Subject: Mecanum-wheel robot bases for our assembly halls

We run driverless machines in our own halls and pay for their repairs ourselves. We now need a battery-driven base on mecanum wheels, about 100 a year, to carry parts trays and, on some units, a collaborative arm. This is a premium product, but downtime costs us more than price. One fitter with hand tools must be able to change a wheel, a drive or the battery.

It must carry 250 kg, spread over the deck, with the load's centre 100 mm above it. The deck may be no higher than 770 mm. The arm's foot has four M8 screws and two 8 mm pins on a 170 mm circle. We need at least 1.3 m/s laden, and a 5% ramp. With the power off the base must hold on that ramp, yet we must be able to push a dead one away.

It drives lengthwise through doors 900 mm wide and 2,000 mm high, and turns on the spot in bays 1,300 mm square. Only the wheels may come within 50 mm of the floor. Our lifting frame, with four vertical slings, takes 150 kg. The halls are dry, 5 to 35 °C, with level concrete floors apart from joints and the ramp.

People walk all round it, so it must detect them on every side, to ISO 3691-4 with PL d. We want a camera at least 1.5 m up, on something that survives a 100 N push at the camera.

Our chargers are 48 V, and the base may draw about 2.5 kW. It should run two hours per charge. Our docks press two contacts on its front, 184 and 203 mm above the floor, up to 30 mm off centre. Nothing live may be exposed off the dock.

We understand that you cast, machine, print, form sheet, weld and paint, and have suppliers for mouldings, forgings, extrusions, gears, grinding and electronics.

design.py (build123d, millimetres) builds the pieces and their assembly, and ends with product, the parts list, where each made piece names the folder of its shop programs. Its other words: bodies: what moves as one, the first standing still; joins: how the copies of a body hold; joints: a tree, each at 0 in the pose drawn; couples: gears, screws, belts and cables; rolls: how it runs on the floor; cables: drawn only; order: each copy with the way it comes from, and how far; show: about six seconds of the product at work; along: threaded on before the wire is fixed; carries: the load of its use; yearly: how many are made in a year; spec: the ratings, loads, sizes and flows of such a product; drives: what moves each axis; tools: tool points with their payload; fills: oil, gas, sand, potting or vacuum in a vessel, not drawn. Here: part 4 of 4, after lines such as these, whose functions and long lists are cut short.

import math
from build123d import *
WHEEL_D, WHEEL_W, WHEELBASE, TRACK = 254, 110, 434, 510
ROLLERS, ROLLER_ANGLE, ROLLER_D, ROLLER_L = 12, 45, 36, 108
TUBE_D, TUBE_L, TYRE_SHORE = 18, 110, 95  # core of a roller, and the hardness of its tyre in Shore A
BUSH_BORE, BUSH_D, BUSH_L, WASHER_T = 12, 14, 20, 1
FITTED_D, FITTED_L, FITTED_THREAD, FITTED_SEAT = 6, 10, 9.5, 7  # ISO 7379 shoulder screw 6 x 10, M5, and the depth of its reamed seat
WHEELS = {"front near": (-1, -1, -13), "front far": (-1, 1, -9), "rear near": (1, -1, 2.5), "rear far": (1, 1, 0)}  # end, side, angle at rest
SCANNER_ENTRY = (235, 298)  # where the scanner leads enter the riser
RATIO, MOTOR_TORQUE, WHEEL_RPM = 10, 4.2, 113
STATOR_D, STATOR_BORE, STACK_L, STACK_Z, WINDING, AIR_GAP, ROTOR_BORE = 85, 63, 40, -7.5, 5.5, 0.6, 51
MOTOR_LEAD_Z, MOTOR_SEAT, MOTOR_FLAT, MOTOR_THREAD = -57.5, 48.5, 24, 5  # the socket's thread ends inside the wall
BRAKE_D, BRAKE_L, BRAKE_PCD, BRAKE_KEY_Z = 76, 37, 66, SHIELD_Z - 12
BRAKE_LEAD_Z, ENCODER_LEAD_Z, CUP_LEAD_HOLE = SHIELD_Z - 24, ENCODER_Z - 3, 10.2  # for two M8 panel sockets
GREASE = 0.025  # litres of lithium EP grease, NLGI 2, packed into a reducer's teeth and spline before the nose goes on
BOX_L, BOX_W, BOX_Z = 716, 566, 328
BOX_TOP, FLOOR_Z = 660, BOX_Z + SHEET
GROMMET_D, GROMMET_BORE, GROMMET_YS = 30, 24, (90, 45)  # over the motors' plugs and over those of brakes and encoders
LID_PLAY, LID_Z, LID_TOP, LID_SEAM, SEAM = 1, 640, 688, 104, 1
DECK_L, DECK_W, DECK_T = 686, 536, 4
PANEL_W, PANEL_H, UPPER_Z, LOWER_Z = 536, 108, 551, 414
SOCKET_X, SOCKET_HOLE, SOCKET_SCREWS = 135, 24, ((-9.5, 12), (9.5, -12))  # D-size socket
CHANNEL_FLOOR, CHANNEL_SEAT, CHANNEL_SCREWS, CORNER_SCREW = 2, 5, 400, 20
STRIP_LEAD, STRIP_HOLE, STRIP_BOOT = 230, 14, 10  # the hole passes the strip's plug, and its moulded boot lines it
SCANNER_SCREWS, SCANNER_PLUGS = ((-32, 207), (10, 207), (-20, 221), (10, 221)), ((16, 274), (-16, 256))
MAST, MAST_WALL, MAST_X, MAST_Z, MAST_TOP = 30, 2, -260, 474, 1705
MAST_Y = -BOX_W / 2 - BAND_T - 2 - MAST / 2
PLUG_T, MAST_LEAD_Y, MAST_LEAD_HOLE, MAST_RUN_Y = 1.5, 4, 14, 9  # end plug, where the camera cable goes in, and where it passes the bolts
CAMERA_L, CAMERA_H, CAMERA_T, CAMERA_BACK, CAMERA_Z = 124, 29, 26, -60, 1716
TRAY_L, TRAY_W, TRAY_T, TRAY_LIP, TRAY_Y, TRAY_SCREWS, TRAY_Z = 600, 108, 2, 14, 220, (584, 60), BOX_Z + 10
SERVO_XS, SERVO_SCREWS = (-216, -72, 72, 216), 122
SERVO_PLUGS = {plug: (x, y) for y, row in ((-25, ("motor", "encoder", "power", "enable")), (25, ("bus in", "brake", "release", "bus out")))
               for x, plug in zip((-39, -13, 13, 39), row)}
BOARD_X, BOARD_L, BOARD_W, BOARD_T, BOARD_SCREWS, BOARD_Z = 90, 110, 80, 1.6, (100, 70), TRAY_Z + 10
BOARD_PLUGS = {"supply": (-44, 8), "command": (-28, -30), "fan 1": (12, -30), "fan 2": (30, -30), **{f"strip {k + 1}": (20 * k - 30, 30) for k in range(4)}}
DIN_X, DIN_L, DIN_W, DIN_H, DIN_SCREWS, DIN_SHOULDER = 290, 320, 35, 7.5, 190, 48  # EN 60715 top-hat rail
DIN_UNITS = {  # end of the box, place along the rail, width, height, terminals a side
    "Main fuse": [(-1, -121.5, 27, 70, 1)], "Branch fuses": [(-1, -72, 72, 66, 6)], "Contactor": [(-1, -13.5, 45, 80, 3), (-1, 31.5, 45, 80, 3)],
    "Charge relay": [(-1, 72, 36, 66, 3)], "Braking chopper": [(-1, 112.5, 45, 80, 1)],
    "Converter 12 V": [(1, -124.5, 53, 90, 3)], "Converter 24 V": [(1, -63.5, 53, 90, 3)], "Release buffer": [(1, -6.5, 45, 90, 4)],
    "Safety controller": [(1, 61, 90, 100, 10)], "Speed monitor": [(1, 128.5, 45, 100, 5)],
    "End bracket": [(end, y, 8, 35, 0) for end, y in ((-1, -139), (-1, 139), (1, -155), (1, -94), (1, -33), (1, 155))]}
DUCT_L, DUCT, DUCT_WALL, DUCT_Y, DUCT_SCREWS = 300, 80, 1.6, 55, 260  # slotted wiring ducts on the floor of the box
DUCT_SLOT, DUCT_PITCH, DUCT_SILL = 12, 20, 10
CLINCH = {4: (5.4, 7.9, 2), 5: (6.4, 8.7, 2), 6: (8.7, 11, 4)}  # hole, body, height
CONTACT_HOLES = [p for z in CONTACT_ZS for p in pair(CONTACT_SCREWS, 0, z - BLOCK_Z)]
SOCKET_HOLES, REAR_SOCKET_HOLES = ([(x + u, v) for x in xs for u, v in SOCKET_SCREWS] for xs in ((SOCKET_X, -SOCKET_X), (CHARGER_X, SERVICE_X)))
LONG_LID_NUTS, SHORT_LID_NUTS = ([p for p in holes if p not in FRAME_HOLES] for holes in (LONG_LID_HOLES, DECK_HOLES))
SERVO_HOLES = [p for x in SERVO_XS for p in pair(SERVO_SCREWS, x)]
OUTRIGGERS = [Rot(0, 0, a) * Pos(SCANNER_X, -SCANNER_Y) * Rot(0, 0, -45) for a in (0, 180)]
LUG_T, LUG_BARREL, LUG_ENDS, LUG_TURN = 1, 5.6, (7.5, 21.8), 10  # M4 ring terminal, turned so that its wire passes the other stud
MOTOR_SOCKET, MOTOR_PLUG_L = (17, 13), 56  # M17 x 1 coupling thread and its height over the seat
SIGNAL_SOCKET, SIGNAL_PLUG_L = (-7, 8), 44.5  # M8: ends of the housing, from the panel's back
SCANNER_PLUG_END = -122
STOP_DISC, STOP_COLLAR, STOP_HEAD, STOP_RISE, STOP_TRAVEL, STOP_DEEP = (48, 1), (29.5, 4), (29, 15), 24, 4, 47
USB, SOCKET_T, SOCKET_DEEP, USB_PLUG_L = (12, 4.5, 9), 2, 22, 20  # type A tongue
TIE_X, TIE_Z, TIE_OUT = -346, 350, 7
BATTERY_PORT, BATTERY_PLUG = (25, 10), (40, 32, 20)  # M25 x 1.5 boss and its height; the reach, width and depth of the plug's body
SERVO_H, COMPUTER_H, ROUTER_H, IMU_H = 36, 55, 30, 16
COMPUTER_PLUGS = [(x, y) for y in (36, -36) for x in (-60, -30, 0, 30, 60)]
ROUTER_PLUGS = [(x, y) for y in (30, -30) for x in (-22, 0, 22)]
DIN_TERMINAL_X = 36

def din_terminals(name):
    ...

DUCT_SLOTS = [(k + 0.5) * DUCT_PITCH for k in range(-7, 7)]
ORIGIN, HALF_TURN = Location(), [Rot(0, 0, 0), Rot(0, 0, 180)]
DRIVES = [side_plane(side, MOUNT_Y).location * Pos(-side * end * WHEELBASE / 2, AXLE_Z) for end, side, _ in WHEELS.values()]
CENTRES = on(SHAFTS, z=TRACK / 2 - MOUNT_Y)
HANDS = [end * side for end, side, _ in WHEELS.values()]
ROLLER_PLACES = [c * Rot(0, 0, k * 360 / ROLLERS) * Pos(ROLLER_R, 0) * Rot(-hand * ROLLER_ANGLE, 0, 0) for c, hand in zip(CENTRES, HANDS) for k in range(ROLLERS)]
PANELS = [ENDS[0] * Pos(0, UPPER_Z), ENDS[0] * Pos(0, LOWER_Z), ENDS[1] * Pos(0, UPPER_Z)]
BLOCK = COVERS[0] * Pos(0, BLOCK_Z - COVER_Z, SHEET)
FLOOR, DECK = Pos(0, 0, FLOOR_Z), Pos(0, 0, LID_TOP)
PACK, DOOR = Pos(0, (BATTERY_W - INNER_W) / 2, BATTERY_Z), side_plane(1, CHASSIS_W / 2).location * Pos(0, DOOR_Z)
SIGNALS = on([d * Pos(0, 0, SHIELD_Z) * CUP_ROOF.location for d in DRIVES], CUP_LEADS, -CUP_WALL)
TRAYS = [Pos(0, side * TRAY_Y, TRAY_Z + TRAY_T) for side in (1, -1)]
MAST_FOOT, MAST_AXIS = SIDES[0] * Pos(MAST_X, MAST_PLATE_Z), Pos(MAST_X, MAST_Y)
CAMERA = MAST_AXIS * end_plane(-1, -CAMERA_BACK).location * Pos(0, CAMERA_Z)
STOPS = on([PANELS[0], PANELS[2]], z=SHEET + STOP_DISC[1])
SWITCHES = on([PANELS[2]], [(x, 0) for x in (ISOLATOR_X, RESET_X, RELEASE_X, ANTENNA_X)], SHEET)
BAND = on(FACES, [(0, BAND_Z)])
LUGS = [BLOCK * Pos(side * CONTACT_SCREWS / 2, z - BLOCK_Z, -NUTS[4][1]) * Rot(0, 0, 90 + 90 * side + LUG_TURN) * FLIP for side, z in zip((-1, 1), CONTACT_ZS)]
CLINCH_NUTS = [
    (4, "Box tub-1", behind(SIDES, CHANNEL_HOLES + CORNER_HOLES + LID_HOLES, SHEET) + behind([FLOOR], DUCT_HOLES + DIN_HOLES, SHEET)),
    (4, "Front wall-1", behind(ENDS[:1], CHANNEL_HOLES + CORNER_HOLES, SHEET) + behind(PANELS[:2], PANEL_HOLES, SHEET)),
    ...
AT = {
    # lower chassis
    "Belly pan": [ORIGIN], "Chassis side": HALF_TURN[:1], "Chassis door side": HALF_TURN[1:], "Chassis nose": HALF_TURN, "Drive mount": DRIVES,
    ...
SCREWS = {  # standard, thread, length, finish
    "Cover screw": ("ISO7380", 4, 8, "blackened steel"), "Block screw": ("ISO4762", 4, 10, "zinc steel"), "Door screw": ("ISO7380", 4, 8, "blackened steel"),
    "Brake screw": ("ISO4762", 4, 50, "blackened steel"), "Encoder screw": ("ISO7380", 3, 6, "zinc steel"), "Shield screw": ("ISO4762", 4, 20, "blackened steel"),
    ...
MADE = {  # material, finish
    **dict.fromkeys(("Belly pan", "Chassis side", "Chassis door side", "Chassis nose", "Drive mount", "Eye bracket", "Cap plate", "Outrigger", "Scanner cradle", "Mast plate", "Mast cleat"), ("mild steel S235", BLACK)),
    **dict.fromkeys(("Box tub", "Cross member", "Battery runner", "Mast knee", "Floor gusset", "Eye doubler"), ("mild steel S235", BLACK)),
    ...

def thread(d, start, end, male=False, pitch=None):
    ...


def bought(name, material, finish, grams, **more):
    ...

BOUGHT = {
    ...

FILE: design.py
    "Wiring duct": bought("slotted wiring duct 80 x 80, 300 long", "pvc", "grey plastic", 190), "Duct cover": bought("snap-on cover for an 80 mm wiring duct, 300 long", "pvc", "grey plastic", 65),
    "Main fuse": bought("rail fuse holder with 63 A fuse", "pa66", "white plastic", 150), "Branch fuses": bought("rail fuse block with two bus bars and a return bar: seven ways 20 A, one way 25 A", "pa66", "grey plastic", 260),
    "Contactor": bought("safety contactor 60 V DC 80 A, coil 24 V, with mirror contact and precharge resistor", "pa66", "light grey plastic", 380),
    "Charge relay": bought("charge relay 60 V DC 30 A, 48 V coil across its two inputs, with blocking diode and signal contact", "pa66", "white plastic", 160),
    "Braking chopper": bought("braking chopper with resistor, on at 59 V, 1.5 kW for 1 s, 50 W mean, thermal cut-out", "aluminium", "aluminium", 350),
    "Release buffer": bought("24 V buffer module with 0.8 Ah cells, protection board and thermistor, four switched outputs 1 A", "pc", "grey plastic", 420),
    "Speed monitor": bought("safe speed and direction monitor for four encoders, passing their signals on, 24 V 3 W, PL d", "pc", "yellow plastic", 220),
    "End bracket": bought("snap-on end bracket for a 35 mm top-hat rail", "pa66", "grey plastic", 10),
    "Safety controller": bought("safety controller 24 V 5 W, PL d", "pc", "yellow plastic", 400),
    "Converter 24 V": bought("DC converter 48 V to 24 V, 200 W", "pc", "blue plastic", 480), "Converter 12 V": bought("DC converter 48 V to 12 V, 120 W", "pc", "blue plastic", 380)}

PLANNED = {"Motor housing": [thread(16, (0, MOTOR_SEAT, MOTOR_LEAD_Z), (0, STATOR_D / 2 - 1, MOTOR_LEAD_Z), pitch=1.5)]}
PIECES = {**{name: {"folder": name.lower().replace(" ", "_"), "material": material, "finish": finish, **({"threads": PLANNED[name]} if name in PLANNED else {})}
             for name, (material, finish) in MADE.items()}, **BOUGHT}


# ---------------------------------------------------------------- bodies, joints and joins

def copies(name, k=0, of=1):
    """The copies of a piece, or the k-th of so many equal shares of them."""
    count = len(AT[name]) // of
    return [f"{name}-{k * count + i + 1}" for i in range(count)]


def share(k, of, *names):
    return [copy for name in names for copy in copies(name, k, of)]


def place_of(copy):
    name, _, number = copy.rpartition("-")
    return AT[name][int(number) - 1]


def point(place, x=0, y=0, z=0):
    return [round(v, 4) for v in (place * Pos(x, y, z)).position]


def way(place, local=(0, 0, 1)):
    return [round(v, 6) + 0 for v in (place * Pos(local)).position - place.position]


def wheel_plate(k, which):
    return f"{which} plate {'right' if HANDS[k] > 0 else 'left'}-{HANDS[:k + 1].count(HANDS[k])}"


def clinch_nuts(host):
    found, counts = [], dict.fromkeys(CLINCH, 0)
    for size, sheet, places in CLINCH_NUTS:
        found += [f"Clinch nut M{size}-{counts[size] + i + 1}" for i in range(len(places)) if sheet == host]
        counts[size] += len(places)
    return found


def hinge(name, parent, place, axis=None, **more):
    return {"name": name, "type": "hinge", "on": parent, "moves": name, "at": point(place), "axis": axis or way(place), **more}


def joined(how, a, b):
    """Joins the copies of two pieces, share by share."""
    count = min(len(AT[a]), len(AT[b]))
    return [[p, q, how] for k in range(count) for p in copies(a, k, count) for q in copies(b, k, count)]


ALL_ROLLERS = len(ROLLER_PLACES)
BODIES, JOINTS, COUPLES, MOTORS = {"frame": ["Belly pan-1"]}, [], [], []
for k, name in enumerate(WHEELS):
    wheel, rotor = f"{name} wheel", f"{name} rotor"
    BODIES[wheel] = [wheel_plate(k, "Outer"), wheel_plate(k, "Inner"), *share(k, 4, "Wheel spacer", "Wheel bolt", "Fitted bolt", "Wheel screw", "Roller axle", "Roller screw", "Hub", "Hub washer",
                                                                              "Hub end screw", "Hub key", "Output shaft", "Output bearing inner ring", "Reducer carrier")]
    BODIES[rotor] = share(k, 4, "Rotor shaft", "Magnet rotor", "Rotor bearing inner ring", "Reducer sun", "Sun pin", "Brake disc", "Brake key", "Encoder disc", "Encoder set screw")
    JOINTS += [hinge(wheel, "frame", CENTRES[k], [0, 1, 0]), hinge(rotor, "frame", DRIVES[k], [0, 1, 0])]
    COUPLES.append({"follows": rotor, "drive": wheel, "ratio": RATIO, "between": share(k, 4, "Reducer sun", "Reducer carrier"), "unit": True})
    MOTORS.append({"joint": wheel, "by": share(k, 4, "Stator stack", "Magnet rotor"), "rated": round(0.96 * RATIO * MOTOR_TORQUE), "peak": 80, "speed": 6 * WHEEL_RPM, "brake": True})
    for i in range(ROLLERS):
        BODIES[f"{name} roller {i + 1}"] = share(k * ROLLERS + i, ALL_ROLLERS, "Roller tyre", "Roller tube", "Roller bush", "Roller washer")
        JOINTS.append(hinge(f"{name} roller {i + 1}", wheel, ROLLER_PLACES[k * ROLLERS + i]))
for k, end in enumerate(("front", "rear")):
    BODIES[f"fan {k + 1}"], BODIES[f"{end} stop"] = copies("Fan rotor", k, 2), copies("Stop button head", k, 2)
    JOINTS += [hinge(f"fan {k + 1}", "frame", AT["Fan rotor"][k]),
               hinge(f"{end} stop", "frame", STOPS[k], way(STOPS[k], (0, 0, -1)), type="slide", range=[0, STOP_TRAVEL], holds_by=share(k, 2, "Stop button head", "Stop button body"))]
BODIES["isolator"] = copies("Isolator handle")
JOINTS.append(hinge("isolator", "frame", SWITCHES[0], range=[0, 90], holds_by=share(0, 1, "Isolator handle", "Isolator body")))

CHASSIS_SIDES = share(0, 1, "Chassis side", "Chassis door side")
JOINS = [
    *joined("weld", "Belly pan", "Chassis nose"),  # MIG fillets, stitched on the casing
    *[[tie, side, "weld"] for tie in share(0, 1, "Belly pan", "Chassis nose", "Cross member", "Battery runner") for side in CHASSIS_SIDES],
    *[[f"Drive mount-{k + 1}", CHASSIS_SIDES[w[1] > 0], "weld"] for k, w in enumerate(WHEELS.values())],
    *[[nut, side, "weld"] for k, side in enumerate(CHASSIS_SIDES) for nut in copies("Weld nut", k, 2)],
    *[join for name in ("Front wall", "Rear wall", "Post", "Deck bearer", "Eye bracket", "Eye doubler", "Floor gusset", "Mast knee") for join in joined("weld", "Box tub", name)],
    ["Mast knee-1", "Post-1", "weld"], *joined("weld", "Deck bearer", "Deck rail"), *joined("weld", "Arm plate", "Deck rail"), *joined("stake", "Rivet nut", "Deck rail"),
    *[[post, f"Deck rail-{k % 2 + 1}", "weld"] for k, post in enumerate(copies("Post"))], *joined("weld", "Cap plate", "Outrigger"),
    *[[nut, host, "press"] for host in dict.fromkeys(n[1] for n in CLINCH_NUTS) for nut in clinch_nuts(host)],
    # Clinch parts, bushes, seals and bearings (k5 journals) have their interference within the nominal size; the USB plug is held by its socket's springs
    *[join for a, b in (("Tray standoff", "Box tub"), ("Board standoff", "Control tray"), ("Contact stud", "Contact strip"), ("Roller bush", "Roller tube"),
                        ("Rotor bearing inner ring", "Rotor shaft"), ("Output bearing inner ring", "Output shaft"), ("Shaft seal", "Bearing nose"),
                        ("USB plug", "USB socket"), ("Mast plug", "Mast")) for join in joined("press", a, b)],
    *[join for a, b in (("Stator stack", "Motor housing"), ("Magnet rotor", "Rotor shaft"), ("Reducer sun", "Rotor shaft"),  # retaining compound
                        ("Light strip", "Light channel"), ("Name plate", "Front cover"), ("Cable tie", "Box tub"), ("Lid washer", "Box tub"),
                        ("Battery pad", "Battery door")) for join in joined("glue", a, b)],
    *[join for a, b in (("Circlip", "Bearing nose"), ("Floor grommet", "Box tub"), ("Hole plug", "Stop panel"), ("Duct cover", "Wiring duct"),
                        ("Mast grommet", "Mast plug")) for join in joined("snap", a, b)],
    *[[grommet, side, "snap"] for grommet, side in zip(copies("Side grommet"), CHASSIS_SIDES)],
    *joined("overmould", "Roller tyre", "Roller tube"),
    *[[f"{name}-{k + 1}", f"DIN rail-{1 + (unit[0] > 0)}", "snap"] for name, units in DIN_UNITS.items() for k, unit in enumerate(units)]]


# ---------------------------------------------------------------- order of assembly

OUT, IN = (0, 0, 1), (0, 0, -1)


def put(names, local=OUT, travel=30):
    """Steps for copies that each come along a direction of their own; those that come the same way share a step."""
    ways = {}
    for copy in copies(names) if isinstance(names, str) else names:
        ways.setdefault(tuple(way(place_of(copy), local)), []).append(copy)
    return [{"put": batch, "from": list(direction), "travel": travel} for direction, batch in ways.items()]


def drive_in(name, k=0, of=1):
    return put(copies(name, k, of), OUT, SCREWS[name][2] + 2)


def together(names, place, local=OUT, travel=30):
    return [{"put": names, "from": way(place, local), "travel": travel}]


def group(name, first, *steps):
    return [{"group": name, "steps": [{"put": first}, *[step for some in steps for step in some]]}]


def press_nuts(*hosts):
    return put([nut for host in hosts for nut in clinch_nuts(host)], OUT, 3)


def side_steps(k):
    return group(f"side {k}", [CHASSIS_SIDES[k]], put(copies("Weld nut", k, 2), OUT, 3), press_nuts(CHASSIS_SIDES[k])) + together([f"@side {k}"], HALF_TURN[k], (0, -1, 0), 40)


def drive_steps(k):
    axis, mine = DRIVES[k], lambda *names: share(k, 4, *names)
    rotor_bearing = lambda i: share(2 * k + i, 8, "Rotor bearing inner ring", "Rotor bearing outer ring")
    output_bearing = lambda i: share(2 * k + i, 8, "Output bearing inner ring", "Output bearing outer ring")
    return [
        *group(f"rotor {k}", mine("Rotor shaft"), put(mine("Magnet rotor"), IN, 130), put(mine("Reducer sun"), OUT, 18), put(mine("Sun pin"), OUT, 16),
               together(rotor_bearing(0), axis, OUT, 35), together(rotor_bearing(1), axis, IN, 66), put(mine("Brake key"), OUT, 5)),
        *group(f"shaft {k}", mine("Output shaft"), together(output_bearing(0), axis, IN, 38), together(output_bearing(1), axis, OUT, 60)),
        *group(f"nose {k}", mine("Bearing nose"), together([f"@shaft {k}"], axis, IN, 110), put(mine("Circlip"), IN, 25), put(mine("Shaft seal"), IN, 45), put(mine("Hub key"), OUT, 8)),
        *group(f"cover {k}", mine("Drive cover"), put(mine("Signal socket"), IN, 12), put(mine("Signal nut"), OUT, 8)),
        *group(f"drive {k}", mine("Motor housing"), together(mine("Stator stack", "Stator windings", "Hall board"), axis, IN, 75), put(mine("Motor socket"), OUT, 8),
               together([f"@rotor {k}"], axis, IN, 105),
               put(mine("Wave washer"), IN, 58), put(mine("End shield"), IN, 66), drive_in("Shield screw", k, 4),
               together(mine("Brake body", "Brake armature", "Brake disc"), axis, IN, 52), put(mine("Encoder plate"), IN, 15), drive_in("Brake screw", k, 4),
               put(mine("Encoder disc"), IN, 12), put(mine("Encoder set screw"), OUT, 6), put(mine("Encoder case"), IN, 12),
               drive_in("Encoder screw", k, 4), together([f"@cover {k}"], axis, IN, 58), drive_in("Drive cover screw", k, 4),
               put(mine("Thrust washer"), OUT, 5), together(mine("Reducer ring", "Reducer carrier"), axis, OUT, 22), together([f"@nose {k}"], axis, OUT, 25), drive_in("Reducer screw", k, 4)),
        *together([f"@drive {k}"], axis, OUT, 144), *drive_in("Flange screw", k, 4), *put(mine("Motor plug", "Signal plug"), OUT, 10),  # plugged in through the end cover's opening
        *put(mine("Hub"), OUT, 35), *put(mine("Hub washer"), OUT, 15), *drive_in("Hub end screw", k, 4)]


def wheel_steps(k):
    """The inner plate floats on its spigot and its two fitted bolts while the rollers are laid in, and is drawn down last."""
    rollers = range(k * ROLLERS, (k + 1) * ROLLERS)
    part = lambda name, i: copies(name, i, ALL_ROLLERS)
    fitted = lambda name, i, of: put(copies(name, i, of), OUT, FITTED_L + FITTED_THREAD + 2)
    return [
        *[step for i in rollers for step in group(f"roller {i}", part("Roller tube", i), put(part("Roller tyre", i), OUT, TUBE_L + 2), put(part("Roller bush", i), OUT, BUSH_L + 2),
                                                  put(part("Roller axle", i), OUT, TUBE_L + 5), put(part("Roller washer", i), OUT, 3))],
        *group(f"wheel {k}", copies("Wheel spacer", k, 4), put([wheel_plate(k, "Outer")]), put([wheel_plate(k, "Inner")]), fitted("Fitted bolt", k, 4), drive_in("Wheel bolt", 2 * k, 8),
               *[together([f"@roller {i}"], ROLLER_PLACES[i], (1, 0, 0), 45) + fitted("Roller screw", i, ALL_ROLLERS) for i in rollers], drive_in("Wheel bolt", 2 * k + 1, 8)),
        *together([f"@wheel {k}"], CENTRES[k], OUT, 125), *drive_in("Wheel screw", k, 4)]


def switch_steps(name, k, of, *moving):
    mine = share(k, of, f"{name} body", *moving)
    nut = {"Stop button": k, "Isolator": 2, "Reset button": 3, "Release button": 4}[name]
    return [*together(mine, place_of(mine[0]), OUT, 16), *put([copies("Switch nut")[nut]], OUT, 14), *put(copies(f"{name} contacts", k, of), IN, 10)]


def socket_steps(names, screws):
    return [*put(share(0, 1, *names)), *put(copies("Socket screw")[screws], OUT, 10), *put(copies("Socket nut")[screws], OUT, 8)]


def through_window(names, height, shift=0):
    """In through a window of the front wall, and down by so much."""
    return [{"put": [name], "path": [[0, 0, height], *([[0, shift, 0]] if shift else []), [-680, 0, 0]]} for name in names]


def rail_steps(k):
    """The rail comes in through the upper window."""
    return [{"put": copies("DIN rail", k, 2), "path": [[0, 0, UPPER_Z - FLOOR_Z], [(2 * k - 1) * 120, 0, 0]]}, *drive_in("Rail screw", k, 2)]


def unit_steps():
    """The units snap on their rails from above."""
    return [{"put": [f"{name}-{i + 1}"], "path": [[0, 0, 120], [0, -unit[1], 0], [0, 0, 250]]} for name, units in DIN_UNITS.items() for i, unit in enumerate(units)]


def outrigger_steps(k):
    frame, mine = OUTRIGGERS[k], lambda *names: share(k, 2, *names)
    return [*group(f"outrigger {k}", mine("Cap plate"), put(mine("Outrigger"), IN), press_nuts(*mine("Cap plate", "Outrigger")), put(mine("Scanner cradle"), (1, 0, 0), 135), drive_in("Cradle screw", k, 2),
                   together(mine("Scanner housing", "Scanner head", "Scanner hood", "Scanner plugs"), frame, (1, 0, 0), 190), drive_in("Scanner screw", k, 2)),
            *together([f"@outrigger {k}"], frame, (1, 0, 0), 140), *drive_in("Outrigger screw", k, 2)]


ORDER = [
    {"put": ["Belly pan-1"]}, *press_nuts("Belly pan-1"),
    *side_steps(0), *put("Cross member", OUT, 40), *put("Battery runner", (0, 1, 0), 40), *side_steps(1), *put("Chassis nose", OUT, 90), *put("Drive mount", OUT, 15), *put("Side grommet", OUT, 8),
    *[step for k in range(4) for step in drive_steps(k)], *[step for k in range(4) for step in wheel_steps(k)],
    *[step for k in range(2) for step in group(f"contact {k}", copies("Contact strip", k, 2), put(copies("Contact stud", k, 2), IN, 22))],
    *group("charge cover", ["Front cover-1"], put("Charge block"), drive_in("Block screw"), together(["@contact 0"], BLOCK), together(["@contact 1"], BLOCK), put("Name plate"),
           put(copies("Contact nut")[:len(CONTACT_HOLES)], OUT, 10), put("Ring terminal", OUT, 8), put(copies("Contact nut")[len(CONTACT_HOLES):], OUT, 8)),
    *together(["@charge cover"], BLOCK), *put("Rear cover"), *drive_in("Cover screw"),
    *group("knee", ["Mast knee-1"], press_nuts("Mast knee-1")),
    *group("box", ["Box tub-1"], put("Floor gusset", OUT, 340), put("Eye doubler", OUT, 340), put("Post", OUT, 340), together(["@knee"], FLOOR, OUT, 210), put("Deck rail", OUT, 40),
           put("Deck bearer"), put("Arm plate"), put("Front wall"), put("Rear wall"), put("Eye bracket"), put("Rivet nut", OUT, 12),
           press_nuts("Box tub-1", "Front wall-1", "Rear wall-1"), put("Tray standoff", IN, 12), put("Floor grommet", OUT, 8), put("Eye bolt", OUT, 15), put("Eye nut", OUT, 12)),
    *together(["@box"], FLOOR), *drive_in("Box bolt"), *outrigger_steps(0), *outrigger_steps(1),
    *group("servo tray", ["Servo tray-1"], press_nuts("Servo tray-1"), put("Servo drive"), put(copies("Module screw")[:len(SERVO_HOLES)], OUT, 12)),
    *group("control tray", ["Control tray-1"], press_nuts("Control tray-1"), put("Board standoff", IN, 12), put(share(0, 1, "Computer", "Router", "Inertial sensor")),
           put(copies("Module screw")[len(SERVO_HOLES):], OUT, 12), put("Light board"), drive_in("Board screw")),
    *rail_steps(0), *rail_steps(1), *through_window(["@servo tray"], 40, -24), *through_window(["@control tray"], 40, 24), *drive_in("Tray screw"),
    *through_window(copies("Wiring duct"), 45), *drive_in("Duct screw"), *unit_steps(), *through_window(copies("Duct cover"), UPPER_Z - FLOOR_Z - DUCT),

    *put("Battery", (0, 1, 0), 460), *put("Battery plug", OUT, 40), *group("door", ["Battery door-1"], put("Battery pad", IN, 10)), *together(["@door"], DOOR, OUT, 190), *drive_in("Door screw"),
    *group("stop panel", ["Stop panel-1"], put(["Stop disc-1"]), switch_steps("Stop button", 0, 2, "Stop button head"), put("Hole plug", OUT, 12)),
    *group("switch panel", ["Switch panel-1"], put(["Stop disc-2"]), switch_steps("Stop button", 1, 2, "Stop button head"), switch_steps("Isolator", 0, 1, "Isolator handle"),
           switch_steps("Reset button", 0, 1, "Reset button cap"), switch_steps("Release button", 0, 1, "Release button cap"), put("Antenna", OUT, 16), put(copies("Switch nut")[-1:], OUT, 14),
           socket_steps(("Charger socket", "Service socket"), slice(-len(REAR_SOCKET_HOLES), None))),
    *group("fan panel", ["Fan panel-1"], socket_steps(("USB socket", "Socket blank", "Port strip"), slice(-len(REAR_SOCKET_HOLES))), put("Fan guard"),
           *[together(share(k, 2, "Fan frame", "Fan rotor"), PANELS[1], IN) for k in range(2)], drive_in("Fan screw")),
    *[step for name, panel in zip(("stop", "fan", "switch"), PANELS) for step in together([f"@{name} panel"], panel, OUT, 55)], *drive_in("Panel screw"),
    *put("Light channel"), *drive_in("Channel screw"), *put("Light strip"), *put("Light corner", (1, 1, 0), 30), *drive_in("Corner screw"),
    *group("long lid", ["Long lid-1"], press_nuts("Long lid-1"), put(["Deck plate-2"]), put("Deck cover"), put(copies("Deck screw")[:len(LONG_LID_NUTS)], OUT, 10)),
    *group("short lid", ["Short lid-1"], press_nuts("Short lid-1"), put(["Deck plate-1"]), put(copies("Deck screw")[len(LONG_LID_NUTS):], OUT, 10)),
    *put("Lid washer", OUT, 5), *together(["@long lid"], DECK, OUT, 55), *together(["@short lid"], DECK, OUT, 55), *drive_in("Frame screw"), *drive_in("Lid screw"),
    *put("Mast plate"), *drive_in("Mast plate screw"), *put("Mast cleat"), *drive_in("Cleat screw"),
    *group("mast", ["Mast-1"], put("Mast sleeve"), put("Mast cap", OUT, 40), put("Mast plug", OUT, 14), put("Mast grommet", OUT, 8), drive_in("Mast cap screw"), put("Camera holder"), drive_in("Holder screw"),
           together(share(0, 1, "Camera body", "Camera glass"), CAMERA), drive_in("Camera screw")),
    *together(["@mast"], MAST_FOOT, OUT, 40), *drive_in("Mast bolt"), *put("Mast nut", OUT, 12), *put("USB plug", OUT, 12), *put("Cable tie")]


# ---------------------------------------------------------------- harness

BEND, MAIN = 3.6, 8.5  # radius of a cable's bends, in diameters; 16 mm2 wire
RED, DARK, ORANGE, GREY, YELLOW, GREEN, BLUE = (f"{colour} plastic" for colour in ("red", "black", "orange", "grey", "yellow", "green", "#1f5fc4"))


def cable(d, finish, *points, slack=False):
    """A cable along straight runs, with an arc at each corner; a slack one takes the widest arcs that fit."""
    points = [Vector(p) for k, p in enumerate(points) if k == 0 or math.dist(p, points[k - 1]) > 0.01]
    ways = [(b - a).normalized() for a, b in zip(points, points[1:])]
    stations = [(points[0], ways[0])]
    for before, corner, after, a, b in zip(points, points[1:], points[2:], ways, ways[1:]):
        room = min((corner - p).length * (0.96 if p in (points[0], points[-1]) else 0.48) for p in (before, after))
        back = room if slack else BEND * d * math.tan(math.radians(a.get_angle(b)) / 2)
        stations += [(corner - a * back, a), (corner + b * back, b)] if back > 0.01 else []
    stations.append((points[-1], ways[-1]))
    return {"d": d, "finish": finish, "through": [["frame", [round(v, 2) for v in p], [round(v, 4) for v in w]] for p, w in stations]}


def tail(place, *points):
    return [point(place, *p) for p in points]


# Each terminal, and the way from it to where its cable rises or drops to the harness
UNDER_FLOOR = SCANNER_ENTRY[1]
TERMINALS, PIGTAILS = {}, []
for k, (name, (end, side, _)) in enumerate(WHEELS.items()):
    x, (outer, inner) = end * WHEELBASE / 2, GROMMET_YS
    TERMINALS[f"{name} motor"] = tail(AT["Motor plug"][k], (0, 0, MOTOR_PLUG_L))
    PIGTAILS.append(cable(6, ORANGE, point(DRIVES[k], 0, STATOR_D / 2 - 5, MOTOR_LEAD_Z), point(AT["Motor socket"][k], z=-MOTOR_THREAD)))
    for i, (unit, radius, z, shift) in enumerate((("brake", BRAKE_D / 2, BRAKE_LEAD_Z, 5), ("encoder", 18, ENCODER_LEAD_Z, -5))):
        socket = SIGNALS[2 * k + i]
        TERMINALS[f"{name} {unit}"] = [*tail(socket, (0, 0, SIGNAL_PLUG_L), (0, 0, SIGNAL_PLUG_L + 30)), (x, side * (inner + shift), UNDER_FLOOR)]
        PIGTAILS.append(cable(3, DARK, point(DRIVES[k], 0, radius, z), point(socket, z=SIGNAL_SOCKET[0])))  # with 60 of slack in the cover
    TERMINALS |= {f"{name} servo {plug}": tail(TRAYS[0], (SERVO_XS[(1, 0, 2, 3)[k]] + x, y, SERVO_H + 8)) for plug, (x, y) in SERVO_PLUGS.items()}
for name, v, riser in (("+", 11, (6, 2)), ("data", 0, (0, -7)), ("-", -11, (-6, 2))):
    plug = tail(AT["Battery plug"][0], *[(BATTERY_PLUG[0] + out, v, BATTERY_PORT[1] + BATTERY_PLUG[2] / 2) for out in (0, 45)])
    TERMINALS[f"battery {name}"] = [*plug, (-150, riser[1], plug[0][2]), (riser[0] - WHEELBASE / 2, riser[1], plug[0][2])]
for sign, side in (("+", -1), ("-", 1)):
    lug = tail(LUGS[side > 0], (LUG_ENDS[1], 0, LUG_BARREL / 2), (LUG_ENDS[1] + 34, 0, LUG_BARREL / 2))
    TERMINALS[f"dock {sign}"] = [*lug, (-300, *lug[1][1:]), (-250, side * GROMMET_YS[1], 215), (-7 - WHEELBASE / 2, side * GROMMET_YS[1], 270)]
for k, name in enumerate(("rear", "front")):
    for (v, z), plug, shift in zip(SCANNER_PLUGS, ("power", "data"), (3.6, -3.6)):
        x = SCANNER_ENTRY[0] + shift
        TERMINALS[f"{name} scanner {plug}"] = tail(OUTRIGGERS[k], (SCANNER_PLUG_END, v, z), (SCANNER_PLUG_END - 35, v, z)) + tail(
            HALF_TURN[k], (x, -168, UNDER_FLOOR), (x, -125, UNDER_FLOOR), (WHEELBASE / 2 + 4 + shift, -GROMMET_YS[0] - 4.5 + shift, UNDER_FLOOR))
    TERMINALS[f"{name} stop"] = tail(STOPS[1 - k], (0, 0, -STOP_DEEP), (0, 0, -STOP_DEEP - 25))
    TERMINALS[f"fan {k + 1}"] = tail(AT["Fan frame"][k], (0, 0, 0), (0, 0, -25))
    TERMINALS |= {f"isolator {pole} {way_}": tail(SWITCHES[0], (u, v, 3 - STOP_DEEP), (u, v, -STOP_DEEP - out))
                  for pole, u in (("+", 13), ("-", -13)) for way_, v, out in (("in", -24, 28), ("out", 24, 48))}
TERMINALS |= {
    **{name: tail(AT[f"{name.capitalize()} button contacts"][0], (0, 0, -STOP_DEEP), (0, 0, -STOP_DEEP - 25)) for name in ("reset", "release")},
    **{name: tail(AT[name][0], (0, 0, -SOCKET_DEEP), (0, 0, -SOCKET_DEEP - 30)) for name in ("Charger socket", "Service socket")},
    "charger pilot": tail(AT["Charger socket"][0], (8, 0, -SOCKET_DEEP), (8, 0, -SOCKET_DEEP - 17)),
    "antenna": tail(AT["Antenna"][0], (0, 0, -13), (0, 0, -45)),
    "USB socket": tail(AT["USB socket"][0], (0, 0, -SOCKET_DEEP), (0, 0, -SOCKET_DEEP - 25)), "port strip": tail(AT["Port strip"][0], (-6, 0, -16), (-6, 0, -32)),
    "inertial sensor": tail(AT["Inertial sensor"][0], (0, 0, IMU_H + 8)),
    **{f"strip {k + 1}": tail(place, (STRIP_LEAD, 0, CHANNEL_SEAT - STRIP_BOOT), (STRIP_LEAD, 0, -25)) for k, place in enumerate(BAND)},
    **{f"board {plug}": tail(AT["Light board"][0], (x, y, BOARD_T + 6)) for plug, (x, y) in BOARD_PLUGS.items()},
    **{f"computer {k + 1}": tail(AT["Computer"][0], (x, y, COMPUTER_H + 8)) for k, (x, y) in enumerate(COMPUTER_PLUGS)},
    **{f"router {k + 1}": tail(AT["Router"][0], (x, y, ROUTER_H + 8)) for k, (x, y) in enumerate(ROUTER_PLUGS)},
    **{f"{name}-{i + 1} {row}{k + 1}": tail(AT[name][i], (s * unit[0] * DIN_TERMINAL_X, y, DIN_SHOULDER - 2))
       for name, units in DIN_UNITS.items() for i, unit in enumerate(units) for row, s in (("A", -1), ("B", 1)) for k, y in enumerate(din_terminals(name))}}


def lead(start, end, d, finish, level, x=None, y=None):
    """A short hop from one terminal to another over the units, straight or by a lane across (x) or along (y) the box."""
    first, last = TERMINALS[start], TERMINALS[end][::-1]
    (x0, y0, _), (x1, y1, _) = first[-1], last[0]
    lane = [(x, y0), (x, y1)] if x else [(x0, y), (x1, y)] if y else []
    return cable(d, finish, *first, *[(*p, level) for p in ((x0, y0), *lane, (x1, y1))], *last)


def into_duct(terminal, y, z, level):
    """From a terminal over its unit to a lane of a duct: from the tray beside it through the nearest slot, else through the open end."""
    x0, y0, _ = TERMINALS[terminal][-1]
    slot = min(DUCT_SLOTS, key=lambda x: abs(x - x0))
    beside = abs(y0) > TRAY_Y - TRAY_W / 2 and y0 * y > 0
    entry = [(slot, math.copysign(DUCT_Y + DUCT, y), z), (slot, y, z)] if beside else [(math.copysign(DUCT_L / 2 + DUCT_PITCH, x0), y, z)]
    return [*TERMINALS[terminal], (x0, y0, level), *entry]


def ducted(start, end, d, finish, lane, *levels):
    """A long run, which lies in a duct at its lane's y and z."""
    return cable(d, finish, *into_duct(start, *lane, levels[0]), *into_duct(end, *lane, levels[1])[::-1])


USB_END, TIE_Y, CAMERA_END = point(AT["USB plug"][0], z=USB_PLUG_L), -BOX_W / 2 - TIE_OUT, point(CAMERA, -CAMERA_L / 2, 0, CAMERA_T / 2)
CAMERA_CABLE = cable(5, BLUE, USB_END, (USB_END[0] - 17, -SOCKET_X, LOWER_Z), (-396, -158, 356), (-384, -215, 340), (-384, TIE_Y, TIE_Z), (TIE_X, TIE_Y, TIE_Z), (TIE_X + 26, TIE_Y, TIE_Z),
                     (-280, TIE_Y - 8, 380), (MAST_X, MAST_Y + MAST_LEAD_Y, 430), (MAST_X, MAST_Y + MAST_LEAD_Y, MAST_Z + 10), (MAST_X, MAST_Y + MAST_RUN_Y, MAST_Z + 24),
                     (MAST_X, MAST_Y + MAST_RUN_Y, MAST_TOP - 150), (MAST_X, MAST_Y, MAST_TOP - 100), (MAST_X, MAST_Y, MAST_TOP + 62),
                     (MAST_X - 30, CAMERA_END[1] + 38, MAST_TOP + 35), (CAMERA_END[0], CAMERA_END[1] + 38, CAMERA_Z), CAMERA_END, slack=True)

# Rails
#   48 V, 63 A fuse: battery + > main fuse > isolator > fuse block; battery - > isolator > return bar of the fuse block (16 mm2, 105 C: 74 A in a duct; 53 A drawn)
#   48 V drive bus, 48 A, 100 A for 3 s: fuse block > contactor 1 > contactor 2 > four 20 A ways > servo drives (2 x 2.5 mm2); a fifth way feeds the chopper,
#     which takes the 432 J of a laden stop above 59 V, when the pack is full or the contactors are open
#   48 V charge, 20 A: dock strips > charge relay > blocking diode > 25 A way of the fuse block (4 mm2); the dock itself feeds the coil, so a flat pack takes charge;
#     the touch-proof charger socket joins behind the diode, on the relay's output terminals, so the strips are dead off the dock, also on the cable charger
#   24 V, 8 A (6.2 A drawn): converter > safety controller > scanners, speed monitor, contactor coils, logic and brake supply of the servo drives; converter > release buffer
#   24 V release, 3.2 A for 15 min: the buffer's own cells > release inputs of the servo drives > brakes, while the release button is held, with or without the battery
#   12 V, 10 A (7.3 A drawn): converter > computer, router, light board
# Drivers and inputs
#   each motor (12 A, 25 A peak) with its Hall sensors, and its brake (24 V, 0.8 A): its own servo drive, by two cables with keyed plugs at both ends
#   each encoder (5 V): speed monitor, which passes it on to its servo drive and gives safe speed and direction to the safety controller; that switches the scanners' fields
#   servo drives: CAN chain from the computer; quick stop and safe torque off from the safety controller
#   stop buttons (two channels), reset button, scanner outputs, the contactors' mirror contacts and the charge relay's signal contact: safety controller;
#     the charger's plug bridges the socket's pilot pins, also on the safety controller, which keeps the drives off while it is in;
#     on a stop the drives brake at RAMP, watched by the speed monitor; after 0.8 s, or at once if they fail to, both contactors open and the brakes drop
#   scanner data, antenna and service socket: router; battery gauge (CAN), camera, inertial sensor, port strip, safety controller and light board: computer
#   four light strips (0.6 A each) and two fans (0.2 A each): transistors of the light board
CABLES = [
    # battery, isolator and contactors
    lead("battery +", "Main fuse-1 A1", MAIN, RED, 440), ducted("Main fuse-1 B1", "isolator + in", MAIN, RED, (-65, 395), 465, 470),
    ducted("battery -", "isolator - in", MAIN, DARK, (55, 395), 460, 527), ducted("isolator + out", "Branch fuses-1 A1", MAIN, RED, (-85, 395), 520, 440),
    ducted("isolator - out", "Branch fuses-1 A3", MAIN, DARK, (-55, 395), 575, 415), lead("Branch fuses-1 A4", "Contactor-1 B1", MAIN, RED, 430),
    lead("Contactor-1 A1", "Contactor-2 A3", MAIN, RED, 410), lead("Contactor-2 B3", "Branch fuses-1 A6", MAIN, RED, 420),
    # charging and braking
    lead("dock +", "Charge relay-1 B1", 5, RED, 420), lead("dock -", "Charge relay-1 B2", 5, DARK, 415),
    ducted("Charger socket", "Charge relay-1 A2", 7, DARK, (65, 395), 510, 410), lead("Charge relay-1 A3", "Branch fuses-1 A2", 7, DARK, 425, x=-340),
    lead("Branch fuses-1 A5", "Braking chopper-1 A1", 7, DARK, 430),
    # branches
    ducted("Branch fuses-1 B2", "Converter 12 V-1 A1", 6, DARK, (-75, 395), 415, 400), ducted("Branch fuses-1 B4", "Converter 24 V-1 A1", 6, DARK, (-25, 395), 415, 400),
    lead("Branch fuses-1 B3", "front near servo power", 6, DARK, 440), lead("Branch fuses-1 B5", "front far servo power", 6, DARK, 450, x=-280),
    ducted("Branch fuses-1 B1", "rear near servo power", 6, DARK, (-45, 395), 460, 490), ducted("Branch fuses-1 B6", "rear far servo power", 6, DARK, (65, 365), 465, 425),
    # wheel drives
    lead("front near motor", "front near servo motor", 8, ORANGE, 415, y=-150), lead("front near brake", "front near servo brake", 4, DARK, 420),
    ducted("front near encoder", "Speed monitor-1 B5", 5, GREEN, (35, 355), 370, 495), ducted("Speed monitor-1 A3", "front near servo encoder", 5, GREEN, (75, 375), 400, 425),
    ducted("Safety controller-1 A6", "front near servo enable", 5, YELLOW, (75, 385), 440, 425), ducted("Release buffer-1 A2", "front near servo release", 4, DARK, (45, 385), 405, 465),
    lead("front far motor", "front far servo motor", 8, ORANGE, 415), lead("front far brake", "front far servo brake", 4, DARK, 420),
    ducted("front far encoder", "Speed monitor-1 A1", 5, GREEN, (35, 375), 365, 425), ducted("Speed monitor-1 A2", "front far servo encoder", 5, GREEN, (75, 395), 395, 405),
    ducted("Safety controller-1 A9", "front far servo enable", 5, YELLOW, (65, 375), 400, 440), ducted("Release buffer-1 A4", "front far servo release", 4, DARK, (45, 345), 405, 430),
    lead("rear near motor", "rear near servo motor", 8, ORANGE, 425, y=-150), lead("rear near brake", "rear near servo brake", 4, DARK, 415, x=130),
    lead("rear near encoder", "Speed monitor-1 B1", 5, GREEN, 435), lead("Speed monitor-1 A4", "rear near servo encoder", 5, GREEN, 405),
    lead("Safety controller-1 A7", "rear near servo enable", 5, YELLOW, 425, x=160), ducted("Release buffer-1 A1", "rear near servo release", 4, DARK, (-35, 345), 405, 405),
    lead("rear far motor", "rear far servo motor", 8, ORANGE, 440, x=280), lead("rear far brake", "rear far servo brake", 4, DARK, 430),
    lead("rear far encoder", "Speed monitor-1 B3", 5, GREEN, 440), lead("Speed monitor-1 A5", "rear far servo encoder", 5, GREEN, 405),
    lead("Safety controller-1 A10", "rear far servo enable", 5, YELLOW, 420), lead("Release buffer-1 A3", "rear far servo release", 4, DARK, 425, x=320),
    # 24 V and 12 V
    lead("Converter 24 V-1 B3", "Safety controller-1 B2", 5, DARK, 450), lead("Converter 24 V-1 B2", "Release buffer-1 B1", 4, DARK, 430, x=290),
    lead("release", "Release buffer-1 B4", 4, YELLOW, 450, x=250), lead("Converter 12 V-1 B1", "router 6", 4, DARK, 395),
    ducted("Converter 12 V-1 A3", "computer 8", 5, DARK, (-25, 375), 405, 480), lead("Converter 12 V-1 A2", "board supply", 5, DARK, 405),
    # safety circuit
    ducted("Safety controller-1 A4", "front stop", 5, YELLOW, (-25, 355), 410, 500), lead("Safety controller-1 B1", "rear stop", 5, YELLOW, 440),
    lead("Safety controller-1 B10", "reset", 4, YELLOW, 450), ducted("Safety controller-1 A5", "front scanner power", 6, DARK, (-65, 345), 465, 365),
    lead("Safety controller-1 A2", "rear scanner power", 6, DARK, 415), ducted("Safety controller-1 B3", "Contactor-1 A3", 5, YELLOW, (25, 385), 490, 410),
    ducted("Safety controller-1 A8", "Contactor-2 B2", 5, YELLOW, (25, 395), 415, 485), ducted("Safety controller-1 A1", "Charge relay-1 A1", 4, YELLOW, (25, 365), 420, 445),
    lead("Safety controller-1 B7", "Speed monitor-1 B2", 5, YELLOW, 450), ducted("Safety controller-1 A3", "computer 9", 4, GREY, (25, 345), 440, 430),
    lead("charger pilot", "Safety controller-1 B6", 4, YELLOW, 500),
    # data
    ducted("front scanner data", "router 3", 6, DARK, (85, 355), 375, 490), lead("rear scanner data", "router 1", 6, DARK, 415),
    lead("router 5", "computer 10", 5, GREY, 425), lead("antenna", "router 4", 3, DARK, 390, y=-220),
    lead("Service socket", "router 2", 5, GREY, 440), ducted("battery data", "computer 5", 4, GREY, (-45, 385), 365, 450),
    lead("computer 2", "front far servo bus in", 5, GREY, 430), lead("front far servo bus out", "front near servo bus in", 5, GREY, 405),
    lead("front near servo bus out", "rear near servo bus in", 5, GREY, 405), lead("rear near servo bus out", "rear far servo bus in", 5, GREY, 410),
    lead("computer 1", "inertial sensor", 4, GREY, 420), lead("computer 7", "USB socket", 4, BLUE, 450),
    lead("computer 6", "port strip", 4, GREY, 460), lead("computer 4", "board command", 4, GREY, 420),
    # lights and fans
    ducted("board strip 1", "strip 1", 4, DARK, (-75, 365), 380, 470), lead("board strip 2", "strip 2", 4, DARK, 390, y=-160),
    lead("board strip 3", "strip 3", 4, DARK, 390), ducted("board strip 4", "strip 4", 4, DARK, (-55, 365), 380, 490),
    ducted("board fan 1", "fan 1", 3, DARK, (-35, 385), 380, 480), ducted("board fan 2", "fan 2", 3, DARK, (-75, 355), 380, 414),
    *PIGTAILS, CAMERA_CABLE]

product = {
    "name": "Mecanum-wheel mobile robot base", "yearly": 100, "pieces": PIECES, "bodies": BODIES, "joins": JOINS, "joints": JOINTS, "couples": COUPLES, "drives": MOTORS,
    "rolls": {"along": [1, 0, 0], "wheels": [[f"{name} wheel", *copies("Roller tyre", k, 4)] for k, name in enumerate(WHEELS)]},
    "tools": [{"on": "Deck cover-1", "at": [0, 0, LID_TOP + DECK_T], "payload_kg": 250}],
    "carries": [{"on": ["Deck cover-1", "Deck plate-1", "Deck plate-2"], "newtons": 2450}],
    "fills": [{"in": gear, "of": "grease", "litres": GREASE} for gear in copies("Reducer ring")],
    "cables": CABLES, "order": ORDER,
    "show": [{"light": True, "seconds": 0.5}, {"move": {"roll": -800, "fan 1": 1440, "fan 2": 1440}, "seconds": 2.5},
             {"move": {"roll": 0, "fan 1": 2880, "fan 2": 2880}, "seconds": 2.5}],
    "spec": {"grams": 134000, "volts": 48, "watts": 2500},
}
